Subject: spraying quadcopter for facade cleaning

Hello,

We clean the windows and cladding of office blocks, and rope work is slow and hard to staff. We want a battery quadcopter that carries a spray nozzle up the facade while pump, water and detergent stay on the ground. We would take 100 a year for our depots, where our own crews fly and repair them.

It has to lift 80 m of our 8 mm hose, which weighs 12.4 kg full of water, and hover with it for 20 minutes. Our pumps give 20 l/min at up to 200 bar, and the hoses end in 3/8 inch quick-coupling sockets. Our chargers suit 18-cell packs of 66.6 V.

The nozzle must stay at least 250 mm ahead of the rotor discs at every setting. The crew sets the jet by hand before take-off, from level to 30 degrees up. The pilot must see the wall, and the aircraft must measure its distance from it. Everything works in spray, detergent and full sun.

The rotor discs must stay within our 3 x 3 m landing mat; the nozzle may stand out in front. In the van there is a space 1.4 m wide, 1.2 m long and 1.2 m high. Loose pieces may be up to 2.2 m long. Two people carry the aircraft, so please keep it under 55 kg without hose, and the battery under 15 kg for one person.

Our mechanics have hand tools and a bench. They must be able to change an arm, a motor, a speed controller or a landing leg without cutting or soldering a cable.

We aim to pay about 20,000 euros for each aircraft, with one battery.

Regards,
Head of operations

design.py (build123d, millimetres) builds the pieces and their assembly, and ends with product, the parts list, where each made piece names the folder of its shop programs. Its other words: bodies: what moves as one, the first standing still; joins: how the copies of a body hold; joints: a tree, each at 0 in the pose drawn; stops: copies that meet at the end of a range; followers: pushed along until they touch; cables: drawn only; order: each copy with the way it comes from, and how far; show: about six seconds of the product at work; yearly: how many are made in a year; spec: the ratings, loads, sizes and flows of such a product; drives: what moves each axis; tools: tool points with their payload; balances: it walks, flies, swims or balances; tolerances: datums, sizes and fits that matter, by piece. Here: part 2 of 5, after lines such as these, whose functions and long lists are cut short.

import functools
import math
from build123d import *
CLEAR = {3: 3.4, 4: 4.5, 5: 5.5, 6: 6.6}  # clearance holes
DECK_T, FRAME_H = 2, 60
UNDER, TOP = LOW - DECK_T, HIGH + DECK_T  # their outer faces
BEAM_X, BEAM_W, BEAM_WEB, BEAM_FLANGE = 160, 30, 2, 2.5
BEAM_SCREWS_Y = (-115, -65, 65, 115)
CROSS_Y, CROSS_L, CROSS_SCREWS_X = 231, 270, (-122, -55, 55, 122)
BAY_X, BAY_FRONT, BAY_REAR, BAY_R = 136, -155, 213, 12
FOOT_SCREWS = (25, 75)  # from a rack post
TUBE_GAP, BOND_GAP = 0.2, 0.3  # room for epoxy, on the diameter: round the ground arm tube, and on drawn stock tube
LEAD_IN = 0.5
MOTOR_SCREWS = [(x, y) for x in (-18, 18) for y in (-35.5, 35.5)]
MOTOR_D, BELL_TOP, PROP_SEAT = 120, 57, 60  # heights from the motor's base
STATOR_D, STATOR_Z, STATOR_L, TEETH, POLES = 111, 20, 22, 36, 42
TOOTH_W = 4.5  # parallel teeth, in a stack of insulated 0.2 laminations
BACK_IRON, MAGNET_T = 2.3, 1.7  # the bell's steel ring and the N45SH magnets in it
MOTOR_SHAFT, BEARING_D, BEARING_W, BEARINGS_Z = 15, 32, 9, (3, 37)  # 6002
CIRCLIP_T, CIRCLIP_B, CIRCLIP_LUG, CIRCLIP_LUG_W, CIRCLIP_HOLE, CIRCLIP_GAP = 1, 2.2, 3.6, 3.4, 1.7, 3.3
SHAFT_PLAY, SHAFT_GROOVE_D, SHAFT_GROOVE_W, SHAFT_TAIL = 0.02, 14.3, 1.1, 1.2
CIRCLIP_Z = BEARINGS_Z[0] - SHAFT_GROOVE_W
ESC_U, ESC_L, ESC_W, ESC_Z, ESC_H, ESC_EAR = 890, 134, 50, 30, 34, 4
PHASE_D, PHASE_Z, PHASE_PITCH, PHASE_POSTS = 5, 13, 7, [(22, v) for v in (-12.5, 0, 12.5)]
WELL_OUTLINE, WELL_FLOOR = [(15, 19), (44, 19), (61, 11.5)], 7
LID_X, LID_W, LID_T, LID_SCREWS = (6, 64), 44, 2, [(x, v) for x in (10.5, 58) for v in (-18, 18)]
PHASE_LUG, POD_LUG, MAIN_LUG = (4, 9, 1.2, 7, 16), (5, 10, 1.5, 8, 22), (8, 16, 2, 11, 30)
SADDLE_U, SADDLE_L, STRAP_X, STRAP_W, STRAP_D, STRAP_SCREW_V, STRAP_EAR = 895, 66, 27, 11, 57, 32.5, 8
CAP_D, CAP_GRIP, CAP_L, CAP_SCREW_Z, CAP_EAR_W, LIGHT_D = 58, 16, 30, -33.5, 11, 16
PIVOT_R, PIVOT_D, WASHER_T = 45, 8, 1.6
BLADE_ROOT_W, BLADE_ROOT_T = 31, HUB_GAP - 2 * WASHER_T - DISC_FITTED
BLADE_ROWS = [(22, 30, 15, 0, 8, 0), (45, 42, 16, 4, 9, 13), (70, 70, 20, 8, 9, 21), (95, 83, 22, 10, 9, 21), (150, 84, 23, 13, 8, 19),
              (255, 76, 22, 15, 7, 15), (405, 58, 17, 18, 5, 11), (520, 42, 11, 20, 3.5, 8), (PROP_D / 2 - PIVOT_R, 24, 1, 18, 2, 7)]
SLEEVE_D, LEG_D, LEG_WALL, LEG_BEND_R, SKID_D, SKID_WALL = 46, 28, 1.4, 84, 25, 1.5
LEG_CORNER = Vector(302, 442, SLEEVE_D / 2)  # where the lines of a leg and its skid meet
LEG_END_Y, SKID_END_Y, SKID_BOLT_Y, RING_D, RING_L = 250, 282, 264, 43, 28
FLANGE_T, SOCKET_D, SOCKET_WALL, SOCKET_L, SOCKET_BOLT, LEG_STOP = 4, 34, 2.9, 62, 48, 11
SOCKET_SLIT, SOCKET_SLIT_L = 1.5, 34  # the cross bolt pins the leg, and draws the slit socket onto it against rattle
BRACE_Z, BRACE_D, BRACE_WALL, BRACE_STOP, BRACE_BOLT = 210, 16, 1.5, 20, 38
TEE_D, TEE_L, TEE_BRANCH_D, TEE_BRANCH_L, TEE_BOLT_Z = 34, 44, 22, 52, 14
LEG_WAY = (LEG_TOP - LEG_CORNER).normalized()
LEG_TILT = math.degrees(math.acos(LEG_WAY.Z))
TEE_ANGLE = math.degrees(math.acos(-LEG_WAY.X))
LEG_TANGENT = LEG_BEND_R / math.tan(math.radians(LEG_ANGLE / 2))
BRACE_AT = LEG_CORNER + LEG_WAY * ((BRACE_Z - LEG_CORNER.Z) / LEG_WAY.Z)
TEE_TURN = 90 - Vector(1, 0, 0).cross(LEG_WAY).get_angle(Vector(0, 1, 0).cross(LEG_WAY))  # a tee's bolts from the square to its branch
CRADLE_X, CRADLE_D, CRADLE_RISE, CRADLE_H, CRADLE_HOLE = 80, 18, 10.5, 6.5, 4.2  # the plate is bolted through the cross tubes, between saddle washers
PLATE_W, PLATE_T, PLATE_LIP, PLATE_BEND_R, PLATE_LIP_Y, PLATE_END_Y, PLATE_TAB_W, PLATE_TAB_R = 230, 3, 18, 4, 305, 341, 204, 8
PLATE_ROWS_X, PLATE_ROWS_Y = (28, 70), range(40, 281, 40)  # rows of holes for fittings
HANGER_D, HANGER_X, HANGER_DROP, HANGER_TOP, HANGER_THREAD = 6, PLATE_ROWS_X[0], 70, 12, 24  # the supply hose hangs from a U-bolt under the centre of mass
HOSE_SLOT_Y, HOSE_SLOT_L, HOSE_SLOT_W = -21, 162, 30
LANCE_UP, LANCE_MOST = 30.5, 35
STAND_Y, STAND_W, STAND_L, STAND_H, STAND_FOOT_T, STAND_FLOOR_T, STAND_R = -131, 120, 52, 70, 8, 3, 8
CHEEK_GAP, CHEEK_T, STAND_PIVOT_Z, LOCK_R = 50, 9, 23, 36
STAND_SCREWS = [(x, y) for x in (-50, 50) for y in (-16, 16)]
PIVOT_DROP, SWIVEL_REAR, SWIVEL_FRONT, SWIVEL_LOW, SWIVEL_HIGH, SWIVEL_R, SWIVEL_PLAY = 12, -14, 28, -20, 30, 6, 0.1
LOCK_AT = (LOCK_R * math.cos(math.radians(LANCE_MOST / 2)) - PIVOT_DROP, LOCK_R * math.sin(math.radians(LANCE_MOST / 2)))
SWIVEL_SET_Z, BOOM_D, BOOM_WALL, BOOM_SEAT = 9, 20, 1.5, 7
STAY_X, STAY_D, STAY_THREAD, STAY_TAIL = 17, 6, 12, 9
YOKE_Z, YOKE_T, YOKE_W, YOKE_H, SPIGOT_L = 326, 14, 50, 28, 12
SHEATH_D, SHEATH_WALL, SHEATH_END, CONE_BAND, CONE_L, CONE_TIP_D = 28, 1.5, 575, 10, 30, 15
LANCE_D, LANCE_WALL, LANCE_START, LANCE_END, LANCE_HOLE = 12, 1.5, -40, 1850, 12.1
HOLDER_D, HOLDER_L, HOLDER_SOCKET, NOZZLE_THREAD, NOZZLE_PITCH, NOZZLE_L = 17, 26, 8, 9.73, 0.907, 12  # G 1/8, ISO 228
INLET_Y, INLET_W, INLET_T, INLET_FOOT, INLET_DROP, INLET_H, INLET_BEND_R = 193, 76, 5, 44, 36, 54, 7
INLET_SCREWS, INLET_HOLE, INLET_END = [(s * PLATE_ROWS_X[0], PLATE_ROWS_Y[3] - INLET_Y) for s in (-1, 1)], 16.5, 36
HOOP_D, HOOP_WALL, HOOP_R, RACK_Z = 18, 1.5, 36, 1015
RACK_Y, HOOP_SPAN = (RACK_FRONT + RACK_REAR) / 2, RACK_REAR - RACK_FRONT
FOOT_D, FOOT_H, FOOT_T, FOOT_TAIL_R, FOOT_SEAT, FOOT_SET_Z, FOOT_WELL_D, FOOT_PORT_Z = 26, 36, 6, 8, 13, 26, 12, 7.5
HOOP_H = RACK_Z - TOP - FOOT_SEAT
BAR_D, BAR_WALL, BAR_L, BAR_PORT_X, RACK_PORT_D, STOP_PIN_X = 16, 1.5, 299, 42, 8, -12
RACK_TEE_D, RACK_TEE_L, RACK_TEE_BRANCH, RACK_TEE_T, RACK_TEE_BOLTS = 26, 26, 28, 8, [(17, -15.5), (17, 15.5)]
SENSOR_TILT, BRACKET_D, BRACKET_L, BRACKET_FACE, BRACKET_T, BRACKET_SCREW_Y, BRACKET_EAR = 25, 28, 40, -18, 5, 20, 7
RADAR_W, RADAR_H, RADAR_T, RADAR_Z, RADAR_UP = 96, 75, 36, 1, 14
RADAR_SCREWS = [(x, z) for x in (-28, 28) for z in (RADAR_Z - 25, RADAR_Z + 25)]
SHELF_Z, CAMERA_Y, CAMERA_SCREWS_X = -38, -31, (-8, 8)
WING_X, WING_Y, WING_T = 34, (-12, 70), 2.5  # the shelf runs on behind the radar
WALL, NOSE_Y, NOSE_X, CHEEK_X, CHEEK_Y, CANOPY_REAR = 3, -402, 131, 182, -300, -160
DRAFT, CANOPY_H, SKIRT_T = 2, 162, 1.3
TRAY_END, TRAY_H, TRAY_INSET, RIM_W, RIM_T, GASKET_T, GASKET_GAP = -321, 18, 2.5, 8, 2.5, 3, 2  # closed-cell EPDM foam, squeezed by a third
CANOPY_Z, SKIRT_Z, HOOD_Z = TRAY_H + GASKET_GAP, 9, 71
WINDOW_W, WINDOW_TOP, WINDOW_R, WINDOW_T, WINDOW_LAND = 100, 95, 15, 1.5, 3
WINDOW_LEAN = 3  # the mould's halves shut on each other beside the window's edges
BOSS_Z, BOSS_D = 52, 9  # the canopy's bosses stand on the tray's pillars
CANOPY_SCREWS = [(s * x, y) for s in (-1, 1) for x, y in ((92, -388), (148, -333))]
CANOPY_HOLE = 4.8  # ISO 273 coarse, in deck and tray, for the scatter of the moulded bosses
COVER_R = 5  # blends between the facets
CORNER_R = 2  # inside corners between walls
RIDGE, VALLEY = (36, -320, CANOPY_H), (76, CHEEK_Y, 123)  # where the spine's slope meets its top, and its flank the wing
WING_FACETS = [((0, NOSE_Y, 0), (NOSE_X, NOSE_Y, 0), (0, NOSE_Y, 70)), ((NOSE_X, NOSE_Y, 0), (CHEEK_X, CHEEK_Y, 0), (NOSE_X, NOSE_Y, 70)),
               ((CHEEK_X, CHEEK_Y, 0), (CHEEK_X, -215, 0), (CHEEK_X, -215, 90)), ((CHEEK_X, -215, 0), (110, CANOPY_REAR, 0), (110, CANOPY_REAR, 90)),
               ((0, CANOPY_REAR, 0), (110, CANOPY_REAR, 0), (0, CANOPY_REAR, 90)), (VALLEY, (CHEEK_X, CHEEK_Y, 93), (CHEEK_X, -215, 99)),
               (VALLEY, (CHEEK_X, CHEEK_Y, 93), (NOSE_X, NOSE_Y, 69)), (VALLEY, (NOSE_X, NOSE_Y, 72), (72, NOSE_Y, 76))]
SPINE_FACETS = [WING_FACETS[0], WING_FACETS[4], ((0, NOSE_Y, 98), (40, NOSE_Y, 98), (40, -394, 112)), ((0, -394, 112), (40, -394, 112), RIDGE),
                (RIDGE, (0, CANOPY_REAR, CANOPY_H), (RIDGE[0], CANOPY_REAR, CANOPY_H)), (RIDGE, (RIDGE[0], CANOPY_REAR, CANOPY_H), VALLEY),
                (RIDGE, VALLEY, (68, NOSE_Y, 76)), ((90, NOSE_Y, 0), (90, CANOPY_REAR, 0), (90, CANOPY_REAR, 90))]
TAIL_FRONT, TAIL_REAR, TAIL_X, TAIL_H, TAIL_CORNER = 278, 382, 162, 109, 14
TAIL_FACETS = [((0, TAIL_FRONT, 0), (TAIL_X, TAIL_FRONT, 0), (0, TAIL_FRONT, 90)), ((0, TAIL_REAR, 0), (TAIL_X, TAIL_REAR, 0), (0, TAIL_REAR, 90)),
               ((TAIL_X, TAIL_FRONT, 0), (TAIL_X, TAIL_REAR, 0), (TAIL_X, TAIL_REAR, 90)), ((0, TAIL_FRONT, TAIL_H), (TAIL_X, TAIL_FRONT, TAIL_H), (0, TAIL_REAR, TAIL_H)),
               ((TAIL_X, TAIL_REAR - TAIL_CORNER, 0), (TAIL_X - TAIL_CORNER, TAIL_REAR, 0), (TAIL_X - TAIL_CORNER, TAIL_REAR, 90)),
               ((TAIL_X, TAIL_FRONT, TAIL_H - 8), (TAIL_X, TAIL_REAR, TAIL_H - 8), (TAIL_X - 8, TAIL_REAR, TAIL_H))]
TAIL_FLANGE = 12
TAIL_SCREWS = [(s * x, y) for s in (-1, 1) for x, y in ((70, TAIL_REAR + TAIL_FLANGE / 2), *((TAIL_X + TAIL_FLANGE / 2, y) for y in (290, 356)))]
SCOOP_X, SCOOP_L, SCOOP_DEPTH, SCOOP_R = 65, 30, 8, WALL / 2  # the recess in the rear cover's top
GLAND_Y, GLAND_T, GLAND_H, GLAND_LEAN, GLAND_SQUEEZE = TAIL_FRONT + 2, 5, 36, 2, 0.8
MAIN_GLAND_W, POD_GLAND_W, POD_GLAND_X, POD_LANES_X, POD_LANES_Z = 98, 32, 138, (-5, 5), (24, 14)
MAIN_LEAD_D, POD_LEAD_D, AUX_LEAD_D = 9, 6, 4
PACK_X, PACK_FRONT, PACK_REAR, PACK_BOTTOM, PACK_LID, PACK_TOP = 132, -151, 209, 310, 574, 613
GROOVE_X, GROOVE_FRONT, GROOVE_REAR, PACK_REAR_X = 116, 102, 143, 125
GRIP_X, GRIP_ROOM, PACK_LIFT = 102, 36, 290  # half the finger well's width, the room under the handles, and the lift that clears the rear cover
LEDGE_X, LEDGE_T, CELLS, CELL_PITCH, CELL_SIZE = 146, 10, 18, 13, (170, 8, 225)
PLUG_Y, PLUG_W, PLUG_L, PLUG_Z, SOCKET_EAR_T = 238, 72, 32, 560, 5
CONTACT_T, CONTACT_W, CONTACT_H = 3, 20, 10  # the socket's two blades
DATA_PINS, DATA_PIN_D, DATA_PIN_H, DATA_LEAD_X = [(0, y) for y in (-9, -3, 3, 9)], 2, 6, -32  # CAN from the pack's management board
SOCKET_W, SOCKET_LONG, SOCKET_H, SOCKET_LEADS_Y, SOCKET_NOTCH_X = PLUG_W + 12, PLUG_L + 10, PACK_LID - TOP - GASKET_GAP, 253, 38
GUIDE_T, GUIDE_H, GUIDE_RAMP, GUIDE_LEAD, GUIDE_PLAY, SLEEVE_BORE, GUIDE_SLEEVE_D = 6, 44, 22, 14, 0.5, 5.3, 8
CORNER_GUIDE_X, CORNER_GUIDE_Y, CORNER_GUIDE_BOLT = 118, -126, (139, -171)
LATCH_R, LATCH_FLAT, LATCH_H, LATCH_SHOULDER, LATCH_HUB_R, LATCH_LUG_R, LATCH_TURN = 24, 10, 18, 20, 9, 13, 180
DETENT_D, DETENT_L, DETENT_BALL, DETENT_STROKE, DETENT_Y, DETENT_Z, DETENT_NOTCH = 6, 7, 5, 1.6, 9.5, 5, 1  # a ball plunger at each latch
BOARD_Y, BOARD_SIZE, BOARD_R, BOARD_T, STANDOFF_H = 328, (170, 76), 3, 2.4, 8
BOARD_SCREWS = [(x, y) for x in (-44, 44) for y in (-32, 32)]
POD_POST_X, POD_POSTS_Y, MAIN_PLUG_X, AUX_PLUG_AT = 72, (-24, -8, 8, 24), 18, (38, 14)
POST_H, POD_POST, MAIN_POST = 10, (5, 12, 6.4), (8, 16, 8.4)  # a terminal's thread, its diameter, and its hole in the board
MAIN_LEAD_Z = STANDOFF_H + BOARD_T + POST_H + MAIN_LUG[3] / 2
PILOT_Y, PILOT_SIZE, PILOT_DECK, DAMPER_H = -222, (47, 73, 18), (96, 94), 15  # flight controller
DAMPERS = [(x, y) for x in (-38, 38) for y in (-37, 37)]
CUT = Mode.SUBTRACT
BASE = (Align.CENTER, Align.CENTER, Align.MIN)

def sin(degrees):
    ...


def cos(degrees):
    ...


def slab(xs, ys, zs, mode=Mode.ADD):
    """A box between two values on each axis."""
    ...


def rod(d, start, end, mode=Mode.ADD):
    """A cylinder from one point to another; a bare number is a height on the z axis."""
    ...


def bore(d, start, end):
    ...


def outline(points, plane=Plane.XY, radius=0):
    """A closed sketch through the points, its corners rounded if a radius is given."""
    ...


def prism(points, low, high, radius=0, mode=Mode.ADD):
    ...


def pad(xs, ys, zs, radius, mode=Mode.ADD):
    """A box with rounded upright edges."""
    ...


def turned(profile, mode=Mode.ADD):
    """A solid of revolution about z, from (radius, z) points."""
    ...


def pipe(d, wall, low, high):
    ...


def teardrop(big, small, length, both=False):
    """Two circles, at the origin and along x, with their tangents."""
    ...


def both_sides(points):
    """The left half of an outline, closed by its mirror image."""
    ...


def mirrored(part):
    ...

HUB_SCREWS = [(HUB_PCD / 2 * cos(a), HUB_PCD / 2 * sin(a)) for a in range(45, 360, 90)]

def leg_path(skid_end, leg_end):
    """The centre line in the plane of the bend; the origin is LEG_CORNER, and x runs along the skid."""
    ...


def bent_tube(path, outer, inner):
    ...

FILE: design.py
def make_leg_socket():
    with BuildPart() as socket:
        pipe(SOCKET_D, SOCKET_WALL, -SOCKET_D, SOCKET_L)
        split(bisect_by=Plane(origin=(0, 0, 0), z_dir=(-sin(LEG_TILT), 0, cos(LEG_TILT))))
        bore(5.1, (0, -SOCKET_D, SOCKET_BOLT), (0, SOCKET_D, SOCKET_BOLT))
        slab((-SOCKET_D, SOCKET_D), (-SOCKET_SLIT / 2, SOCKET_SLIT / 2), (SOCKET_L - SOCKET_SLIT_L, SOCKET_L), CUT)
    return socket.part


def make_leg_tee():
    """z runs up the leg; the branch leans toward +x."""
    branch = Vector(sin(TEE_ANGLE), 0, cos(TEE_ANGLE))
    with BuildPart() as tee:
        rod(TEE_D, -TEE_L / 2, TEE_L / 2)
        chamfer(tee.edges().filter_by(GeomType.CIRCLE), 1.5)
        rod(TEE_BRANCH_D, (0, 0, 0), branch * TEE_BRANCH_L)
        bore(LEG_D + 0.4, -TEE_L, TEE_L)
        bore(BRACE_D + 0.4, branch * BRACE_STOP, branch * TEE_BRANCH_L)
        with BuildSketch(Plane.XZ), GridLocations(1, 2 * TEE_BOLT_Z, 1, 2):  # slots, so that it fits legs of both hands
            SlotCenterToCenter(TEE_D * abs(sin(TEE_TURN)), CLEAR[3])
        extrude(amount=TEE_D, both=True, mode=CUT)
        with Locations(branch * BRACE_BOLT):
            bore(CLEAR[3], (0, -TEE_D, 0), (0, TEE_D, 0))
    return tee.part


BRACE_UP = Vector(-LEG_WAY.Y, LEG_WAY.Z).normalized()  # upright, seen from a cross tube, whose x runs along the tees' bolts


def make_cross_tube():
    with BuildPart() as tube:
        pipe(BRACE_D, BRACE_WALL, BRACE_STOP - BRACE_AT.X, BRACE_AT.X - BRACE_STOP)
        with Locations((0, 0, BRACE_BOLT - BRACE_AT.X), (0, 0, BRACE_AT.X - BRACE_BOLT)):
            bore(CLEAR[3], (-BRACE_D, 0, 0), (BRACE_D, 0, 0))
        with Locations((0, 0, -CRADLE_X), (0, 0, CRADLE_X)):
            bore(CRADLE_HOLE, -BRACE_UP * BRACE_D, BRACE_UP * BRACE_D)
    return tube.part


# ================================================================ lance
PLATE_SCREWS = [(x, s * BRACE_AT.Y) for s in (-1, 1) for x in (-CRADLE_X, CRADLE_X)]
PLATE_HOLES = {4: PLATE_SCREWS, 6: [(-HANGER_X, 0), (HANGER_X, 0)],
               5: [*((x, STAND_Y + y) for x, y in STAND_SCREWS), *((s * x, y) for s in (-1, 1) for x in PLATE_ROWS_X for y in PLATE_ROWS_Y)]}


def make_lance_plate():
    # aluminium with folded edges
    half, outer = PLATE_W / 2, PLATE_BEND_R + PLATE_T
    with BuildPart() as plate:
        with BuildSketch(Plane.XZ) as channel:
            with Locations((0, PLATE_T)):
                Rectangle(PLATE_W, PLATE_LIP, align=(Align.CENTER, Align.MAX))
            fillet(channel.vertices().group_by(Axis.Y)[-1], outer)
            with Locations((0, -PLATE_LIP)):
                RectangleRounded(2 * (half - PLATE_T), 2 * PLATE_LIP, PLATE_BEND_R, mode=CUT)
        extrude(amount=PLATE_LIP_Y, both=True)
        pad((-PLATE_TAB_W / 2, PLATE_TAB_W / 2), (-PLATE_END_Y, PLATE_END_Y), (0, PLATE_T), PLATE_TAB_R)
        with BuildSketch():
            with Locations((0, HOSE_SLOT_Y)):
                SlotOverall(HOSE_SLOT_L, HOSE_SLOT_W, rotation=90)
            for size, spots in PLATE_HOLES.items():
                with Locations(*spots):
                    Circle(CLEAR[size] / 2)
        extrude(amount=PLATE_T, mode=CUT)
    return plate.part


def make_inlet_bracket():
    """It hangs under the plate; the origin is on the rear face of its upright leg."""
    with BuildPart() as bracket:
        with BuildSketch(Plane.YZ) as angle:
            Polygon((-INLET_FOOT, 0), (-INLET_FOOT, -INLET_T), (-INLET_T, -INLET_T), (-INLET_T, -INLET_H), (0, -INLET_H), (0, 0), align=None)
            fillet(angle.vertices().sort_by_distance((0, 0))[1], INLET_BEND_R)
            fillet(angle.vertices().sort_by_distance((0, 0))[0], INLET_BEND_R + INLET_T)
        extrude(amount=INLET_W / 2, both=True)
        with Locations(*INLET_SCREWS):
            bore(CLEAR[5], -INLET_T, 0)
        bore(INLET_HOLE, (0, -INLET_T, -INLET_DROP), (0, 0, -INLET_DROP))
    return bracket.part


def lock_slot():
    """The lock bolt's slot, whose ends are the lance's stops."""
    with BuildSketch(Plane.YZ) as slot:
        with BuildLine(mode=Mode.PRIVATE):
            arc = CenterArc((0, STAND_PIVOT_Z), LOCK_R, 90 - LANCE_MOST / 2, LANCE_MOST)
        SlotArc(arc, 6.2)
    return slot.sketch


def make_lance_mount():
    outer, half = CHEEK_GAP / 2 + CHEEK_T, STAND_L / 2
    with BuildPart() as mount:
        slab((-outer, outer), (-half, half), (0, STAND_H))
        fillet(mount.edges().filter_by(Axis.X).group_by(Axis.Z)[-1], STAND_R)
        pad((-STAND_W / 2, STAND_W / 2), (-half, half), (0, STAND_FOOT_T), STAND_R)
        slab((-CHEEK_GAP / 2, CHEEK_GAP / 2), (-half, half), (STAND_FLOOR_T, STAND_H), CUT)
        with Locations(*STAND_SCREWS):
            bore(CLEAR[5], 0, STAND_FOOT_T)
        bore(6.1, (-outer, 0, STAND_PIVOT_Z), (outer, 0, STAND_PIVOT_Z))
        extrude(lock_slot(), outer, both=True, mode=CUT)
    return mount.part


def make_lance_swivel():
    half = (CHEEK_GAP - SWIVEL_PLAY) / 2
    with BuildPart() as swivel:
        slab((-half, half), (SWIVEL_LOW, SWIVEL_HIGH), (SWIVEL_REAR, SWIVEL_FRONT))
        fillet(swivel.edges().filter_by(Axis.X), SWIVEL_R)
        bore(LANCE_HOLE, SWIVEL_REAR, SWIVEL_FRONT)
        bore(BOOM_D + BOND_GAP, SWIVEL_FRONT - BOOM_SEAT, SWIVEL_FRONT)
        with GridLocations(2 * STAY_X, 1, 2, 1):
            bore(STAY_D + 0.2, SWIVEL_REAR, SWIVEL_FRONT)
        with Locations((0, -PIVOT_DROP, 0), (0, *LOCK_AT)):
            bore(6.1, (-half, 0, 0), (half, 0, 0))
        bore(5, (0, SWIVEL_LOW, SWIVEL_SET_Z), (0, 0, SWIVEL_SET_Z))
    return swivel.part


BOOM_START, BOOM_END = SWIVEL_FRONT - BOOM_SEAT, YOKE_Z + BOOM_SEAT
SHEATH_START, SPIGOT_D = YOKE_Z + YOKE_T, SHEATH_D - 2 * SHEATH_WALL - BOND_GAP


def make_lance_boom():
    with BuildPart() as boom:
        pipe(BOOM_D, BOOM_WALL, 0, BOOM_END - BOOM_START)
    return boom.part


def stay_profile():
    """z = 0 is the shoulder on the yoke; both ends are M5."""
    r, tail = STAY_D / 2, SWIVEL_REAR - STAY_TAIL - YOKE_Z
    return [(0, tail), (2, tail), (2.5, tail + 0.5), (2.5, tail + STAY_THREAD + 2), (r, tail + STAY_THREAD + 2), (r, 0), (1.9, 0), (1.9, 1.6), (2.5, 1.6), (2.5, STAY_THREAD - 0.5), (2, STAY_THREAD), (0, STAY_THREAD)]


def make_lance_stay():
    with BuildPart() as stay:
        turned(stay_profile())
    return stay.part


def make_lance_yoke():
    with BuildPart() as yoke:
        pad((-YOKE_W / 2, YOKE_W / 2), (-YOKE_H / 2, YOKE_H / 2), (0, YOKE_T), 10)
        rod(SPIGOT_D, YOKE_T, YOKE_T + SPIGOT_L)
        chamfer(yoke.edges().sort_by(Axis.Z)[-1], LEAD_IN)
        bore(LANCE_HOLE, 0, YOKE_T + SPIGOT_L)
        bore(BOOM_D + BOND_GAP, 0, BOOM_SEAT)
        with GridLocations(2 * STAY_X, 1, 2, 1):
            bore(5, 0, YOKE_T)
    return yoke.part


def make_lance_sheath():
    with BuildPart() as sheath:
        pipe(SHEATH_D, SHEATH_WALL, 0, SHEATH_END - SHEATH_START)
    return sheath.part


def cone_profile():
    r, spigot = SHEATH_D / 2, SPIGOT_D / 2
    return [(LANCE_HOLE / 2, -SPIGOT_L), (spigot - LEAD_IN, -SPIGOT_L), (spigot, LEAD_IN - SPIGOT_L), (spigot, 0), (r, 0), (r, CONE_BAND), (CONE_TIP_D / 2, CONE_L), (LANCE_HOLE / 2, CONE_L)]


def make_lance_cone():
    with BuildPart() as cone:
        turned(cone_profile())
        bore(4, (0, 0, CONE_BAND / 2), (0, -SHEATH_D, CONE_BAND / 2))
    return cone.part


def make_lance_tube():
    # the rear end takes a 12L cutting-ring union, ISO 8434-1
    with BuildPart() as tube:
        pipe(LANCE_D, LANCE_WALL, 0, LANCE_END - LANCE_START)
    return tube.part


def holder_profile():
    r, end, core = HOLDER_D / 2, HOLDER_L - HOLDER_SOCKET, round(NOZZLE_THREAD - NOZZLE_PITCH, 1) / 2
    return [(LANCE_HOLE / 2, -HOLDER_SOCKET), (r - 1, -HOLDER_SOCKET), (r, 1 - HOLDER_SOCKET), (r, end - 0.3), (r - 0.3, end),
            (NOZZLE_THREAD / 2, end), (NOZZLE_THREAD / 2, end - NOZZLE_L), (core, end - NOZZLE_L), (core, 0), (LANCE_HOLE / 2, 0)]


def make_nozzle_holder():
    with BuildPart() as holder:
        turned(holder_profile())
    return holder.part


# ================================================================ rack
def make_rack_hoop():
    """The origin is the middle of the top run, which lies along y."""
    half = HOOP_SPAN / 2
    with BuildPart() as hoop:
        with BuildLine(Plane.YZ, mode=Mode.PRIVATE) as path:
            FilletPolyline((-half, -HOOP_H), (-half, 0), (half, 0), (half, -HOOP_H), radius=HOOP_R)
        bent_tube(path.wire(), HOOP_D, HOOP_D - 2 * HOOP_WALL)
        bore(RACK_PORT_D, (0, 0, 0), (-HOOP_D, 0, 0))  # a sensor's lead comes in from the crossbar
    return hoop.part


def make_rack_foot():
    with BuildPart() as foot:
        extrude(teardrop(FOOT_D / 2, FOOT_TAIL_R, FOOT_SCREWS[-1]), FOOT_T)
        rod(FOOT_D, FOOT_T, FOOT_H)
        seat = (HOOP_D + 0.2) / 2
        turned([(0, FOOT_SEAT), (seat, FOOT_SEAT), (seat, FOOT_H - LEAD_IN), (seat + LEAD_IN, FOOT_H), (0, FOOT_H)], CUT)
        bore(FOOT_WELL_D, 0, FOOT_SEAT)
        bore(RACK_PORT_D, (0, 0, FOOT_PORT_Z), (-FOOT_D, 0, FOOT_PORT_Z))
        bore(4, (0, 0, FOOT_SET_Z), (FOOT_D, 0, FOOT_SET_Z))
        with Locations(*((x, 0) for x in FOOT_SCREWS)):
            bore(CLEAR[5], 0, FOOT_T)
    return foot.part


def make_rack_crossbar():
    with BuildPart() as bar:
        rod(BAR_D, (-BAR_L / 2, 0, 0), (BAR_L / 2, 0, 0))
        bore(BAR_D - 2 * BAR_WALL, (-BAR_L / 2, 0, 0), (BAR_L / 2, 0, 0))
        for side in (-1, 1):
            bore(RACK_PORT_D, (side * BAR_PORT_X, 0, 0), (side * BAR_PORT_X, 0, side * BAR_D))
        bore(3, (STOP_PIN_X, 0, -BAR_D), (STOP_PIN_X, 0, BAR_D))
    return bar.part


def make_rack_tee():
    """One of two like halves; the hoop lies along y, the crossbar along +x."""
    with BuildPart() as tee:
        rod(RACK_TEE_D, (0, -RACK_TEE_L / 2, 0), (0, RACK_TEE_L / 2, 0))
        rod(RACK_TEE_D - 3, (0, 0, 0), (RACK_TEE_BRANCH, 0, 0))
        prism([(0, -RACK_TEE_L / 2), (14, -21), (22, -21), (22, 21), (14, 21), (0, RACK_TEE_L / 2)], 0, RACK_TEE_T, 3)
        split(bisect_by=Plane.XY.offset(0.4))
        bore(HOOP_D, (0, -RACK_TEE_L, 0), (0, RACK_TEE_L, 0))
        bore(BAR_D, (0, 0, 0), (RACK_TEE_BRANCH, 0, 0))
        for spot, d in zip(RACK_TEE_BOLTS, (CLEAR[3], 2.3)):  # one screw's hole, and the pilot for the other half's screw
            with Locations(spot):
                bore(d, 0, RACK_TEE_T)
    return tee.part


RADAR_LEAN = Rot(-RADAR_UP, 0, 0)


def make_sensor_bracket():
    half, back = BRACKET_L / 2, BRACKET_FACE + BRACKET_T
    with BuildPart() as bracket:
        extrude(RADAR_LEAN * outline([(-36, SHELF_Z - 2), (36, SHELF_Z - 2), (36, 34), (-36, 34)], Plane.XZ.offset(-back), 6), BRACKET_T, dir=(0, -cos(RADAR_UP), sin(RADAR_UP)))
        rod(BRACKET_D, (-half, 0, 0), (half, 0, 0))
        with Locations(RADAR_LEAN):
            slab((-half, half), (back, 0), (-8, 8))
        pad((-8, 8), (0, BRACKET_SCREW_Y + 7), (-BRACKET_EAR, BRACKET_EAR), 5)
        pad((-25, 25), (CAMERA_Y - 15, BRACKET_FACE), (SHELF_Z, SHELF_Z + BRACKET_T), 4)
        slab((-20, 20), (BRACKET_FACE - 4, 0), (SHELF_Z, SHELF_Z + WING_T))
        pad((-WING_X, WING_X), WING_Y, (SHELF_Z, SHELF_Z + WING_T), 5)
        with Locations((0, BRACKET_SCREW_Y)):  # for the tool that sets the insert
            bore(12, SHELF_Z, SHELF_Z + WING_T)
        bore(BAR_D, (-half, 0, 0), (half, 0, 0))
        slab((-half, half), (0, 2 * BRACKET_D), (-0.75, 0.75), CUT)
        with Locations((0, BRACKET_SCREW_Y)):
            bore(CLEAR[4], 0, BRACKET_EAR)
            bore(5, -BRACKET_EAR, 0)
        side = [(r * sin(SENSOR_TILT) + 1.55 * cos(SENSOR_TILT), r * cos(SENSOR_TILT) - 1.55 * sin(SENSOR_TILT)) for r in (2, BRACKET_D / 2 + 3)]
        extrude(outline(both_sides(side), Plane.YZ.offset(STOP_PIN_X)), 1.7, both=True, mode=CUT)  # the stop pin's slot
        with Locations(RADAR_LEAN), Locations(*((x, 0, z) for x, z in RADAR_SCREWS)):
            bore(CLEAR[4], (0, BRACKET_FACE, 0), (0, back, 0))
        with Locations(*((x, CAMERA_Y) for x in CAMERA_SCREWS_X)):
            bore(CLEAR[3], SHELF_Z, SHELF_Z + BRACKET_T)
    return bracket.part


# ================================================================ covers
def facet_normal(corners, inside):
    """It points away from the point inside; upright facets get the mould's draft."""
    a, b, c = map(Vector, corners)
    normal = (b - a).cross(c - a).normalized()
    normal *= math.copysign(1, normal.dot(a - Vector(inside)))
    return normal * cos(DRAFT) + Vector(0, 0, sin(DRAFT)) if abs(normal.Z) < 1e-6 else normal


def faceted(facets, inside, inset=0, top=200):
    """The body round the point inside, bounded by flat facets and their mirror images, with blended edges."""
    with BuildPart() as body:
        slab((-250, 250), (-450, 450), (-COVER_R, 200))
        for corners in facets:
            a, normal = Vector(corners[0]), facet_normal(corners, inside)
            for s in (1, -1) if abs(normal.X) > 1e-6 else (1,):
                split(bisect_by=Plane(origin=(s * a.X, a.Y, a.Z), z_dir=(s * normal.X, normal.Y, normal.Z)).offset(-COVER_R), keep=Keep.BOTTOM)
        offset(amount=COVER_R - inset, kind=Kind.ARC)
        slab((-250, 250), (-450, 450), (0, top), mode=Mode.INTERSECT)
    return body.part


def nose_line(inset):
    """The left half of the canopy's lower rim, so far inside it."""
    slope = (CHEEK_X - NOSE_X) / (CHEEK_Y - NOSE_Y)
    x = NOSE_X - inset * math.hypot(1, slope)
    return [(x + slope * inset, NOSE_Y + inset), (x + slope * (TRAY_END - NOSE_Y), TRAY_END)]


def tail_line(inset):
    """The left half of the rear cover's lower rim, so far inside it."""
    cut = TAIL_CORNER - inset * (2 - math.sqrt(2))
    return [(TAIL_X - inset, TAIL_FRONT), (TAIL_X - inset, TAIL_REAR - inset - cut), (TAIL_X - inset - cut, TAIL_REAR - inset)]


def rim(line, outer, inner, low, high, way=1):
    """A strip along a cover's rim, between two insets."""
    a, b = line(outer)[::way], line(inner)[::way]
    prism([*((-x, y) for x, y in reversed(a)), *a, *reversed(b), *((-x, y) for x, y in b)], low, high)


NOSE_FACE = Plane(origin=(0, NOSE_Y, 0), x_dir=(1, 0, 0), z_dir=(0, -cos(DRAFT), sin(DRAFT)))


def window_outline(inset, low=0):
    half, top = WINDOW_W / 2 - inset, WINDOW_TOP - inset
    with BuildSketch() as window:
        add(outline(both_sides([(half - z * sin(WINDOW_LEAN) / cos(WINDOW_LEAN), z) for z in (low, top)])))
        fillet(window.vertices().group_by(Axis.Y)[-1], WINDOW_R - inset)
    return window.sketch


CANOPY_INSIDE = (0, CHEEK_Y, 60)


def valley_blend(inset):
    """The round that fills the steep valley between the spine's front flank and the left wing; it runs out at both ends."""
    flank, wing = (facet_normal(corners, CANOPY_INSIDE) for corners in (SPINE_FACETS[6], WING_FACETS[7]))
    up, along, half, radius = (flank + wing).normalized(), flank.cross(wing).normalized(), flank.get_angle(wing) / 2, CORNER_R + inset
    axis = Plane(origin=Vector(VALLEY) + up * (CORNER_R / cos(half)), x_dir=up, z_dir=along)
    length, sunk = (NOSE_Y + COVER_R + WALL - VALLEY[1]) / along.Y, radius + WALL / 2
    with BuildPart() as blend:
        with BuildSketch(axis):
            Polygon((0, 0), (-sunk, sunk * sin(half) / cos(half)), (-sunk, -sunk * sin(half) / cos(half)), align=None)
            Circle(radius, mode=CUT)
        extrude(amount=length)
        for end, out in ((WALL, -1), (length - WALL / 2, 1)):
            split(bisect_by=Plane(origin=axis.origin + along * end - up * radius, z_dir=up + along * out), keep=Keep.BOTTOM)
    return blend.part


def canopy_skin(inset=0):
    blend = valley_blend(inset)
    with BuildPart() as skin:
        add([faceted(facets, CANOPY_INSIDE, inset) for facets in (WING_FACETS, SPINE_FACETS)])
        add([blend, blend.mirror(Plane.YZ)])
    return skin.part


def canopy_openings():
    """What is cut from the canopy's lower edge; the mould's parting follows these faces outward."""
    front = [(250, -1), (250, SKIRT_Z), (NOSE_X + 6, SKIRT_Z), (NOSE_X + 1, CANOPY_Z)]
    hood = [(CHEEK_Y - 6, 0), (0, 0), (0, HOOD_Z), (CHEEK_Y - 1, HOOD_Z)]  # behind the cheeks it is a hood over the arm roots
    with BuildPart() as openings:
        extrude(outline(both_sides(front), Plane.XZ), 450, dir=(0, -1, 0))
        extrude(outline(hood, Plane.YZ), 250, both=True)
        extrude(NOSE_FACE.offset(-2 * WALL) * window_outline(WINDOW_LAND), 60, dir=NOSE_FACE.z_dir)
    return openings.part


def make_canopy():
    hollow = canopy_skin(WALL)
    with BuildPart() as bosses:  # cored up to the roof, each with a seat for an insert
        for x, y in CANOPY_SCREWS:
            with Locations((x, y, BOSS_Z)):
                Cone(BOSS_D / 2, BOSS_D / 2 + 1, 60, align=BASE)
                Cone(2.51, 2.45, 6.5, align=BASE, mode=CUT)
                Cone(2.3, 1.3, 60, align=BASE, mode=CUT)
        add(hollow, mode=Mode.INTERSECT)
    with BuildPart() as canopy:
        add(canopy_skin())
        add(hollow, mode=CUT)
        add(bosses.part)
        add(faceted(WING_FACETS[:5], (0, CHEEK_Y, 5), SKIRT_T, CANOPY_Z), mode=CUT)  # the skirts lap over the tray
        add(canopy_openings(), mode=CUT)
        extrude(NOSE_FACE.offset(-WALL) * window_outline(0), WINDOW_T, both=True, mode=CUT)
    return canopy.part


def make_nose_window():
    with BuildPart() as window:
        extrude(window_outline(0.3, CANOPY_Z + 0.1), WINDOW_T)
    return window.part


def make_nose_tray():
    with BuildPart() as tray:
        rim(nose_line, TRAY_INSET, TRAY_INSET + RIM_T, 0, TRAY_H)
        rim(nose_line, TRAY_INSET, TRAY_INSET + RIM_W, TRAY_H - RIM_T, TRAY_H)
        with Locations(*CANOPY_SCREWS):
            rod(BOSS_D + 4, 0, TRAY_H)
            rod(BOSS_D, TRAY_H, BOSS_Z)  # the pillars limit the gasket's squeeze
            bore(CANOPY_HOLE, 0, BOSS_Z)
    return tray.part


def make_canopy_gasket():
    with BuildPart() as gasket:
        rim(nose_line, TRAY_INSET, TRAY_INSET + RIM_W, 0, GASKET_T)
        with Locations(*CANOPY_SCREWS):
            rod(BOSS_D + 6, 0, GASKET_T)
            bore(BOSS_D + 0.4, 0, GASKET_T)
    return gasket.part


def scoop(inset):
    """The recess in the rear cover's top, so much larger all round."""
    floor, rise = TAIL_H - SCOOP_DEPTH - inset, 2 * SCOOP_DEPTH
    with BuildPart() as recess:
        with BuildSketch(Plane.XY.offset(floor)), Locations((0, TAIL_FRONT)):
            RectangleRounded(2 * (SCOOP_X + inset), 2 * (SCOOP_L + inset), 10 + inset)
        extrude(amount=rise, taper=-15)
        fillet(recess.faces().sort_by(Axis.Z)[0].edges(), SCOOP_R + inset)
    return recess.part


def rear_body(inset):
    """The rear cover's outside without its flange, or its hollow."""
    box, recess = faceted(TAIL_FACETS, (0, BOARD_Y, 50), inset), scoop(inset)
    with BuildPart() as body:
        add(box)
        add(recess, mode=CUT)
        fillet(new_edges(box, recess, combined=body.part), SCOOP_R + WALL - inset)
    return body.part

def rear_skin():
    body, top = rear_body(0), GASKET_GAP + WALL
    with BuildPart() as plan:
        rim(tail_line, -TAIL_FLANGE, WALL / 2, 0, top + 2 * CORNER_R, -1)
    with BuildPart() as skin:
        slab((-250, 250), (0, 450), (0, top))
        add(body)
        fillet(skin.faces().filter_by(Plane.XY).sort_by(Axis.Z)[1].inner_wires()[0].edges(), CORNER_R)  # the flange's root
        add(plan.part, mode=Mode.INTERSECT)
        add(body)
    return skin.part


def gland_outline(width, inset=0, low=GASKET_GAP):
    return both_sides([(width / 2 - inset, low), (width / 2 - inset - GLAND_LEAN, GLAND_H - inset)])


def gland_notches():
    """The mould's parting follows their leaning sides forward."""
    with BuildPart() as notches:
        for x, width in ((0, MAIN_GLAND_W), (POD_GLAND_X, POD_GLAND_W), (-POD_GLAND_X, POD_GLAND_W)):
            extrude(Pos(x, GLAND_Y + GLAND_T / 2) * outline(gland_outline(width, GLAND_SQUEEZE, 0), Plane.XZ), 60, dir=(0, -1, 0))
    return notches.part


def make_rear_cover():
    with BuildPart() as cover:
        add(rear_skin())
        add(rear_body(WALL), mode=CUT)
        split(bisect_by=Plane.XY.offset(GASKET_GAP))
        add(gland_notches(), mode=CUT)
        with Locations(*TAIL_SCREWS):
            rod(6.5, 0, GASKET_GAP)  # limits the gasket's squeeze
            bore(CLEAR[3], 0, GASKET_GAP + WALL)
    return cover.part


def make_rear_gasket():
    with BuildPart() as gasket:
        rim(tail_line, -TAIL_FLANGE, WALL, 0, GASKET_T, -1)
        slab((-TAIL_X - TAIL_FLANGE, TAIL_X + TAIL_FLANGE), (GLAND_Y - GLAND_T / 2 - 1, GLAND_Y + GLAND_T / 2 + 1), (0, GASKET_T))  # closes the ring
        with Locations(*TAIL_SCREWS):
            bore(7, 0, GASKET_T)
    return gasket.part


def gland(width, holes):
    # a knife slit from each hole to the nearest edge lets a lead be pressed in with its lug on; the slits are left off
    prism(gland_outline(width), 0, GLAND_T)
    for x, y, d in holes:
        with Locations((x, y)):
            bore(d, 0, GLAND_T)


def make_main_gland():
    with BuildPart() as rubber:
        gland(MAIN_GLAND_W, [(-MAIN_PLUG_X, MAIN_LEAD_Z, MAIN_LEAD_D), (MAIN_PLUG_X, MAIN_LEAD_Z, MAIN_LEAD_D), (AUX_PLUG_AT[0], MAIN_LEAD_Z, AUX_LEAD_D)])
    return rubber.part


def make_pod_gland():
    with BuildPart() as rubber:
        gland(POD_GLAND_W, [(x, z, POD_LEAD_D) for x in POD_LANES_X for z in POD_LANES_Z])
    return rubber.part


# ================================================================ battery bay and electronics
def ramp(xs, ys, z, top_xs, top_ys, mode=Mode.ADD):
    """A guide's lead-in: from one rectangle at z to another, GUIDE_RAMP higher."""
    loft([outline([(a[0], b[0]), (a[1], b[0]), (a[1], b[1]), (a[0], b[1])], Plane.XY.offset(height)) for a, b, height in ((xs, ys, z), (top_xs, top_ys, z + GUIDE_RAMP))], ruled=True, mode=mode)


def make_battery_guide_left():
    """The origin is on the top deck, over the middle of the side beam, where the latch turns."""
    tip, front, rear, knee = GROOVE_X + GUIDE_PLAY - BEAM_X, GROOVE_FRONT + GUIDE_PLAY, GROOVE_REAR - GUIDE_PLAY, GUIDE_H - GUIDE_RAMP
    with BuildPart() as guide:
        slab((tip, -9), (front, rear), (0, knee))
        ramp((tip, -9), (front, rear), knee, (tip + GUIDE_LEAD, -9), (front + GUIDE_LEAD, rear - GUIDE_LEAD))
        slab((tip + 4, -13), (front + 4, rear - 4), (0, knee - 2), CUT)
        ramp((tip + 4, -13), (front + 4, rear - 4), knee - 4, (tip + GUIDE_LEAD + 2, -13), (front + GUIDE_LEAD + 2, rear - GUIDE_LEAD - 2), CUT)
        pad((-12, 12), (LATCH_R - 6, rear), (0, GUIDE_T), 4)
        prism([(0, 0), (12, 12), (12, LATCH_R), (-12, LATCH_R), (-12, 12)], 0, LEDGE_T - 0.2)  # its slanted faces are the latch's stops
        bore(2 * LATCH_HUB_R + 1, 0, LEDGE_T)
        slab((-DETENT_D / 2 - 0.5, DETENT_D / 2 + 0.5), (0, DETENT_Y + 1), (0, LEDGE_T), CUT)  # seat of the plunger's collar
        bore(DETENT_D - 0.1, (0, 0, DETENT_Z), (0, LATCH_R, DETENT_Z))  # the plunger is pressed in, and the latch's hub stands before it
        slab((-DETENT_D / 2, DETENT_D / 2), (LATCH_R, LATCH_R + 4), (DETENT_Z - DETENT_D / 2, LEDGE_T), CUT)
        with Locations(*((0, y) for y in BEAM_SCREWS_Y[2:])):
            bore(GUIDE_SLEEVE_D + 0.2, 0, GUIDE_T)  # metal sleeves carry the frame screws' load past the plastic
    return guide.part


def make_battery_guide_right():
    return mirrored(make_battery_guide_left())


def make_corner_guide_left():
    """A funnel for the battery's front corner; the origin is the middle of the top deck."""
    side, front, knee = PACK_X + GUIDE_PLAY, PACK_FRONT - GUIDE_PLAY, GUIDE_H - GUIDE_RAMP
    outer, fore, lip = LEDGE_X + 0.5, front - GUIDE_LEAD, GUIDE_LEAD - 2
    with BuildPart() as guide:
        slab((CORNER_GUIDE_X, outer), (fore, CORNER_GUIDE_Y), (0, GUIDE_H))
        slab((0, side), (front, 0), (0, knee), CUT)
        ramp((0, side), (front, 0), knee, (0, side + lip), (front - lip, 0), CUT)
        slab((side + 3, outer), (front, CORNER_GUIDE_Y - 3), (3, knee), CUT)
        slab((CORNER_GUIDE_X + 3, side), (fore, front - 3), (3, knee), CUT)
        x, y = CORNER_GUIDE_BOLT
        pad((x - 7, outer), (y - 6, fore + 4), (0, GUIDE_T), 3)
        with Locations(CORNER_GUIDE_BOLT):
            bore(CLEAR[4], 0, GUIDE_T)
        slab((side, BAY_X - 0.2), (BAY_FRONT + BAY_R, CORNER_GUIDE_Y), (-GUIDE_T, 0))  # this lip bears on the edge of the bay
    return guide.part


def make_corner_guide_right():
    return mirrored(make_corner_guide_left())


def make_battery_latch():
    """A turn button: its disc lies over the battery's ledge until the flat is turned to it. A lug and a notch on its hub end and hold each half turn."""
    apex = LATCH_HUB_R - DETENT_NOTCH + DETENT_BALL / 2 * (1 - math.sqrt(2))
    with BuildPart() as latch:
        rod(2 * LATCH_LUG_R, 0, LATCH_H)
        prism([(0, 0), (LATCH_R, -LATCH_R), (LATCH_R, LATCH_R)], 0, LATCH_H, mode=Mode.INTERSECT)
        rod(2 * LATCH_HUB_R, 0, LATCH_H)
        for side in (-1, 1):
            prism([(0, side * apex), (4, side * (apex + 4)), (-4, side * (apex + 4))], 0, LATCH_H, mode=CUT)
        rod(2 * LATCH_R, LEDGE_T + 0.3, LATCH_H)
        slab((LATCH_FLAT, LATCH_R), (-LATCH_R, LATCH_R), (LEDGE_T - 2, LATCH_H), CUT)
        for side in (-1, 1):  # finger wings
            pad((-2.5, 2.5), sorted((side * 10, side * (LATCH_R - 1))), (LATCH_H - 1, LATCH_H + 9), 2)
        pad((1 - LATCH_R, -10), (-2.5, 2.5), (LATCH_H - 1, LATCH_H + 9), 2)  # a third points at the battery when it is shut
        bore(PIVOT_D + 0.3, 0, LATCH_H)
    return latch.part


def make_socket_gasket():
    with BuildPart() as gasket:
        with BuildSketch():
            RectangleRounded(SOCKET_W, SOCKET_LONG, 6)
            RectangleRounded(PLUG_W + 2, PLUG_L + 2, 4, mode=CUT)
        extrude(amount=GASKET_T)
    return gasket.part


def make_controller_deck():
    with BuildPart() as plate:
        with BuildSketch():
            RectangleRounded(*PILOT_DECK, 8)
            with Locations(*DAMPERS):
                Circle(CLEAR[4] / 2, mode=CUT)
        extrude(amount=DECK_T)
    return plate.part


def make_distribution_board():
    with BuildPart() as board:
        with BuildSketch():
            RectangleRounded(*BOARD_SIZE, BOARD_R)
            with Locations(*BOARD_SCREWS):
                Circle(1.6, mode=CUT)
            with GridLocations(2 * MAIN_PLUG_X, 1, 2, 1):
                Circle(MAIN_POST[2] / 2, mode=CUT)
            with Locations(*((0, y) for y in POD_POSTS_Y)), GridLocations(2 * POD_POST_X, 1, 2, 1):
                Circle(POD_POST[2] / 2, mode=CUT)
        extrude(amount=BOARD_T)
    return board.part


# ================================================================ bought units
def stator_core():
    with BuildSketch(Plane.XY.offset(STATOR_Z)) as sheet:
        Circle(42)
        with PolarLocations(STATOR_D / 2 - 6.5, TEETH):
            Rectangle(15, TOOTH_W)
        Circle(STATOR_D / 2, mode=Mode.INTERSECT)
        with PolarLocations(30, 6):
            Circle(7.5, mode=CUT)
        Circle(20, mode=CUT)
    return sheet.sketch


def make_motor_base():
    with BuildPart() as base:
        turned([(14, 12), (14, 37), (16, 37), (16, 46), (20, 46), (20, STATOR_Z), (22, STATOR_Z), (22, 8), (57, 8), (57, 13), (MOTOR_D / 2 - 1, 13), (MOTOR_D / 2 - 1, 3), (54, 0), (16, 0), (16, 12)])
        with PolarLocations(49, 2), GridLocations(1, 15, 1, 3):
            bore(9, 0, 8)  # cooling air comes in here
        with PolarLocations(MOTOR_D / 2, 16, -150, 300, endpoint=True):
            bore(3, (-4, 0, 10), (0, 0, 10))  # drains
        with Locations(*MOTOR_SCREWS):
            bore(5, 0, 8)
    return base.part


def make_motor_stator():
    with BuildPart() as stator:
        extrude(stator_core(), STATOR_L)
    return stator.part


def make_motor_winding():
    with BuildPart() as winding:
        pipe(106, 10, STATOR_Z - 5, STATOR_Z + STATOR_L + 5)
        extrude(stator_core(), STATOR_L, mode=CUT)
    return winding.part


def make_motor_bearing():
    with BuildPart() as bearing:
        pipe(BEARING_D, (BEARING_D - MOTOR_SHAFT) / 2, 0, BEARING_W)
        for z in (0, BEARING_W - 0.4):  # the seals lie below the rings' faces
            turned([(10, z), (14, z), (14, z + 0.4), (10, z + 0.4)], CUT)
    return bearing.part


def make_motor_magnets():
    with BuildPart() as magnets:
        pipe(MOTOR_D - 2 * BACK_IRON, MAGNET_T, STATOR_Z - 1, STATOR_Z + STATOR_L + 1)
        with PolarLocations(MOTOR_D / 2 - BACK_IRON - MAGNET_T, POLES):
            slab((-1, MAGNET_T - 0.5), (-0.6, 0.6), (0, BELL_TOP), CUT)
    return magnets.part


def make_motor_bell():
    r, shaft, end = MOTOR_D / 2, (MOTOR_SHAFT - SHAFT_PLAY) / 2, CIRCLIP_Z - SHAFT_TAIL
    with BuildPart() as bell:
        turned([(0, end), (shaft, end), (shaft, 46.1), (10, 46.1), (10, 48), (22, 48), (22, 52), (r - BACK_IRON, 52), (r - BACK_IRON, 14), (r, 14), (r, BELL_TOP - 4), (r - 4, BELL_TOP),
                (22, BELL_TOP), (22, PROP_SEAT), (4.98, PROP_SEAT), (4.98, PROP_SEAT + 19), (4, PROP_SEAT + 20), (0, PROP_SEAT + 20)])
        turned([(SHAFT_GROOVE_D / 2, CIRCLIP_Z), (shaft, CIRCLIP_Z), (shaft, BEARINGS_Z[0]), (SHAFT_GROOVE_D / 2, BEARINGS_Z[0])], CUT)  # the circlip's groove
        with PolarLocations(PIVOT_R, 8):
            bore(16, 50, BELL_TOP)  # air outlets; two take the blade nuts
        with PolarLocations(r - 4.5, 16, 11.25):
            slab((-1.5, 1.5), (-4, 4), (50, BELL_TOP), CUT)  # vents round the rim
        with Locations(*HUB_SCREWS):
            bore(4, 48, PROP_SEAT)
    return bell.part


def make_motor_circlip():
    inner, across = SHAFT_GROOVE_D / 2, (CIRCLIP_GAP + CIRCLIP_LUG_W) / 2
    down = math.sqrt((inner + CIRCLIP_LUG - CIRCLIP_HOLE) ** 2 - across ** 2)
    with BuildPart() as circlip:
        with BuildSketch() as flat:
            with Locations((0, 0.2 * CIRCLIP_B)):
                Circle(inner + 0.8 * CIRCLIP_B)  # off centre: the ring thins toward its lugs
            with Locations((-across, -0.6 * inner), (across, -0.6 * inner)):
                Rectangle(CIRCLIP_LUG_W, inner + CIRCLIP_LUG, align=(Align.CENTER, Align.MAX))
            Circle(inner + CIRCLIP_LUG, mode=Mode.INTERSECT)
            Circle(inner, mode=CUT)
            Rectangle(CIRCLIP_GAP, inner + 2 * CIRCLIP_LUG, align=(Align.CENTER, Align.MAX), mode=CUT)
            fillet(flat.vertices(), 0.15 * CIRCLIP_B)
            with Locations((-across, -down), (across, -down)):
                Circle(CIRCLIP_HOLE / 2, mode=CUT)  # for the pliers
        extrude(amount=CIRCLIP_T)
    return circlip.part


def make_speed_controller():
    """The origin is the middle of its underside; x runs outward along the arm."""
    with BuildPart() as case:
        pad((-ESC_L / 2, ESC_L / 2), (-ESC_W / 2, ESC_W / 2), (0, ESC_H), 6)
        chamfer(case.faces().sort_by(Axis.Z)[-1].edges(), 3)
        with GridLocations(1, 7, 1, 6):  # cooling fins
            slab((14 - ESC_L / 2, LID_X[0] - 4), (-1.75, 1.75), (ESC_H - 5, ESC_H), CUT)
        for x in (SADDLE_U - ESC_U - STRAP_X, SADDLE_U - ESC_U + STRAP_X):
            pad((x - 5, x + 5), (-STRAP_SCREW_V - 5, STRAP_SCREW_V + 5), (0, ESC_EAR), 4)
            with Locations((x, -STRAP_SCREW_V), (x, STRAP_SCREW_V)):
                bore(CLEAR[4], 0, ESC_EAR)
        prism([*WELL_OUTLINE, *((x, -v) for x, v in reversed(WELL_OUTLINE))], WELL_FLOOR, ESC_H, 2, CUT)
        mouth, half = WELL_OUTLINE[-1]
        slab((mouth - 4, ESC_L), (-half, half), (PHASE_Z, ESC_H), CUT)
        phase_ways()
        with Locations(*PHASE_POSTS):
            rod(PHASE_LUG[1], WELL_FLOOR, PHASE_POST_Z)
            bore(4, PHASE_POST_Z - 8, PHASE_POST_Z)
        with Locations(*LID_SCREWS):
            bore(3, ESC_H - 7, ESC_H)
    return case.part


PHASE_POST_Z = PHASE_Z - PHASE_LUG[3] / 2


def phase_ways():
    with Locations((0, 0, PHASE_Z)), GridLocations(1, PHASE_PITCH, 1, 3):
        bore(PHASE_D, (WELL_OUTLINE[-1][0] - 4, 0, 0), (ESC_L, 0, 0))


def make_terminal_lid():
    """Its tongue closes round the motor's leads; the origin is the speed controller's."""
    # the seal that is moulded onto its rim and tongue is drawn as one with it
    mouth, half = WELL_OUTLINE[-1]
    with BuildPart() as lid:
        pad(LID_X, (-LID_W / 2, LID_W / 2), (ESC_H, ESC_H + LID_T), 3)
        slab((mouth, LID_X[1]), (0.1 - half, half - 0.1), (PHASE_Z, ESC_H))
        phase_ways()
        with Locations(*LID_SCREWS):
            bore(CLEAR[3], ESC_H, ESC_H + LID_T)
    return lid.part


def make_lug(screw, width, palm, barrel, length):
    """A crimped tube lug, lying on its terminal with the barrel toward +x."""
    neck = width / 2 + screw / 2
    with BuildPart() as lug:
        rod(width, 0, palm)
        slab((0, neck), (-width / 2, width / 2), (0, palm))
        slab((0, neck + 2), (-barrel / 4, barrel / 4), (0, palm))
        rod(barrel - 0.2, (neck, 0, barrel / 2), (length, 0, barrel / 2))
        bore(screw + 0.3, 0, palm)
    return lug.part


def blade_section(x, chord, ahead, height, thick, pitch):
    """A cambered aerofoil across the blade at x, its leading edge toward +y."""
    def point(t, side):
        half = 5 * thick * (0.2969 * math.sqrt(t) - 0.126 * t - 0.3516 * t ** 2 + 0.2843 * t ** 3 - 0.1015 * t ** 4) + 0.3 * t
        back, up = chord * t, side * half + 0.14 * chord * t * (1 - t) * min(pitch / 8, 1)
        return Vector(x, ahead - back * cos(pitch) - up * sin(pitch), height - back * sin(pitch) + up * cos(pitch))
    stations = (1, 0.75, 0.5, 0.28, 0.12, 0.03)
    points = [*(point(t, 1) for t in stations), point(0, 0), *(point(t, -1) for t in reversed(stations))]
    return Face(Wire([Edge.make_spline(points, parameters=list(range(len(points)))), Edge.make_line(points[-1], points[0])]))


def blade_rows(count=24):
    """Rows at even steps between the named ones."""
    rows = []
    for i in range(count):
        x = BLADE_ROWS[0][0] + (BLADE_ROWS[-1][0] - BLADE_ROWS[0][0]) * i / (count - 1)
        a, b = next(((a, b) for a, b in zip(BLADE_ROWS, BLADE_ROWS[1:]) if x <= b[0]), BLADE_ROWS[-2:])
        rows.append([p + (q - p) * (x - a[0]) / (b[0] - a[0]) for p, q in zip(a, b)])
    return rows


@functools.cache
def make_blade_ccw():
    """The origin is the middle of its pivot eye."""
    half = BLADE_ROOT_T / 2
    with BuildPart() as blade:
        loft([blade_section(*row) for row in blade_rows()])
        rod(BLADE_ROOT_W, -half, half)
        slab((0, BLADE_ROWS[0][0] + 4), (-BLADE_ROOT_W / 2, BLADE_ROOT_W / 2), (-half, half))
        bore(PIVOT_D + 0.08, -half, half)
    return blade.part


def make_blade_cw():
    # two propellers are of the other hand, so that the torques cancel
    with BuildPart() as blade:
        add(make_blade_ccw().mirror(Plane.XZ))
    return blade.part


def make_navigation_light():
    with BuildPart() as light:
        rod(LIGHT_D + 6, 0, 4)
        fillet(light.edges().sort_by(Axis.Z)[-1], 3)
        rod(LIGHT_D, -12, 0)
    return light.part


def make_cable_bush(hole, length):
    # the lip that catches behind the wall is left off
    with BuildPart() as bush:
        rod(hole + 3, 0, 1.2)
        rod(hole + 0.2, -length, 0)
        bore(hole - 3, -length, 1.2)
    return bush.part


def make_leg_sleeve():
    with BuildPart() as sleeve:
        bent_tube(leg_path(LEG_CORNER.Y - LEG_END_Y - RING_L, LEG_TANGENT + 1), SLEEVE_D, LEG_D - 0.2)
    return sleeve.part


def pack_plan(inset, low, high, mode=Mode.ADD):
    side = [(PACK_X, PACK_FRONT), (PACK_X, GROOVE_FRONT), (GROOVE_X, GROOVE_FRONT), (GROOVE_X, GROOVE_REAR), (PACK_REAR_X, GROOVE_REAR), (PACK_REAR_X, PACK_REAR)]
    shifts = (1, -1, -1, 1, 1, -1)
    points = both_sides([(x - inset, y + s * inset) for (x, y), s in zip(side, shifts)])
    with BuildSketch(Plane.XY.offset(low)) as plan:
        add(outline(points))
        fillet([*plan.vertices().group_by(Axis.Y)[0], *plan.vertices().group_by(Axis.Y)[-1]], 12 - inset)
    extrude(plan.sketch, high - low, dir=(0, 0, 1), mode=mode)


def make_battery_case():
    """The battery's pieces have their origin on the floor of the case."""
    high, deck_z = PACK_LID - PACK_BOTTOM, TOP - PACK_BOTTOM
    with BuildPart() as case:
        pack_plan(0, 0, high)
        chamfer(case.faces().sort_by(Axis.Z)[0].edges(), 3)
        pack_plan(4, 4, high, CUT)
        slab((-GROOVE_X, GROOVE_X), (GROOVE_FRONT - 4, GROOVE_FRONT), (4, high))  # partition between cells and management board
        with Locations((0, PACK_FRONT)), GridLocations(16, 1, 14, 1):  # cooling flutes
            slab((-4, 4), (0, 2), (10, high - 30), CUT)
        with Locations((0, -25)), GridLocations(2 * PACK_X, 70, 2, 3):
            slab((-2, 2), (-20, 20), (10, deck_z - 10), CUT)
        for side in (-1, 1):  # it hangs by these ledges
            slab((side * (PACK_X - 1), side * LEDGE_X), (-110, 90), (deck_z, deck_z + LEDGE_T))
    return case.part


def make_battery_lid():
    low, top = PACK_LID - PACK_BOTTOM, PACK_TOP - PACK_BOTTOM
    with BuildPart() as lid:
        pack_plan(0, low, low + 22)
        chamfer(lid.faces().sort_by(Axis.Z)[-1].edges(), 4)
        hump = [(PACK_REAR_X - 10, low + 20), (PACK_REAR_X - 10, top - 8), (PACK_REAR_X - 18, top)]
        extrude(outline(both_sides(hump), Plane.XZ.offset(-GROOVE_FRONT - 7)), PACK_REAR - GROOVE_FRONT - 12, dir=(0, 1, 0))
        floor = top - 14 - GRIP_ROOM
        pad((-GRIP_X - 4, GRIP_X + 4), (-124, 84), (floor - 4, low), 18)
        pad((-GRIP_X, GRIP_X), (-120, 80), (floor, top), 14, CUT)  # finger well
        for y in (-80, 0):  # carrying handles, wide enough for a hand on each side of the rack's camera
            post = [(GRIP_X - 4, top - 5), (GRIP_X + 12, low + 24), (GRIP_X + 12, low + 12), (GRIP_X, low + 12), (GRIP_X - 8, top - 14)]
            extrude(outline(both_sides(post), Plane.XZ.offset(-y)), 12, both=True)
        with Locations((70, 160)):
            rod(18, top, top + 1.5)  # power button
        with Locations((0, 160)), GridLocations(16, 1, 4, 1):
            slab((-5, 5), (-3, 3), (top - 1, top), CUT)  # charge lamps
        pad((-55, 55), (PACK_REAR - 20, PLUG_Y + 22), (low, low + 22), 8)  # overhang with the plug
        pad((-PLUG_W / 2, PLUG_W / 2), (PLUG_Y - PLUG_L / 2, PLUG_Y + PLUG_L / 2), (PLUG_Z - PACK_BOTTOM, low), 4)
        with Locations((0, PLUG_Y, PLUG_Z - PACK_BOTTOM)), GridLocations(2 * MAIN_PLUG_X, 1, 2, 1):
            Box(CONTACT_T, CONTACT_W + 1, CONTACT_H + 1, align=BASE, mode=CUT)
        with Locations((0, PLUG_Y, PLUG_Z - PACK_BOTTOM)), Locations(*DATA_PINS):
            bore(DATA_PIN_D, 0, DATA_PIN_H + 1)
    return lid.part


def make_battery_cell():
    with BuildPart() as cell:
        Box(*CELL_SIZE, align=BASE)
        with GridLocations(80, 1, 2, 1):
            slab((-20, 20), (-0.5, 0.5), (CELL_SIZE[2], CELL_SIZE[2] + 15))  # tabs
    return cell.part


def make_battery_manager():
    with BuildPart() as board:
        slab((-90, 90), (0, 2), (0, 200))
        with Locations((0, 0, 130)), GridLocations(12, 1, 13, 1):  # heat sink of the protection switches
            slab((-1, 1), (2, 30), (0, 60))
        slab((-30, 30), (2, 18), (70, 95))  # fuse
    return board.part


def make_battery_socket():
    with BuildPart() as socket:
        pad((-SOCKET_W / 2, SOCKET_W / 2), (-SOCKET_LONG / 2, SOCKET_LONG / 2), (0, SOCKET_H), 6)
        pad((CROSS_SCREWS_X[1] - 10, CROSS_SCREWS_X[2] + 10), (CROSS_Y - PLUG_Y - 10, CROSS_Y - PLUG_Y + 10), (0, SOCKET_EAR_T), 6)
        pad((-PLUG_W / 2 - 0.3, PLUG_W / 2 + 0.3), (-PLUG_L / 2 - 0.3, PLUG_L / 2 + 0.3), (PLUG_Z - TOP - 0.3, PACK_LID - TOP), 4, CUT)
        with Locations((0, 0, PLUG_Z - TOP - 0.3)), GridLocations(2 * MAIN_PLUG_X, 1, 2, 1):
            Box(CONTACT_T, CONTACT_W, CONTACT_H, align=BASE)
        with Locations((0, 0, PLUG_Z - TOP - 0.3)), Locations(*DATA_PINS):
            rod(DATA_PIN_D, 0, DATA_PIN_H)
        with Locations((0, PLUG_L / 2 - 3)), GridLocations(MAIN_PLUG_X - 2, 1, 2, 1):
            bore(4, 0, SOCKET_H)  # drains, for what gets in while the battery is out
        with Locations(*((x, CROSS_Y - PLUG_Y) for x in CROSS_SCREWS_X[1:3])):
            bore(CLEAR[5], 0, SOCKET_EAR_T)
    return socket.part
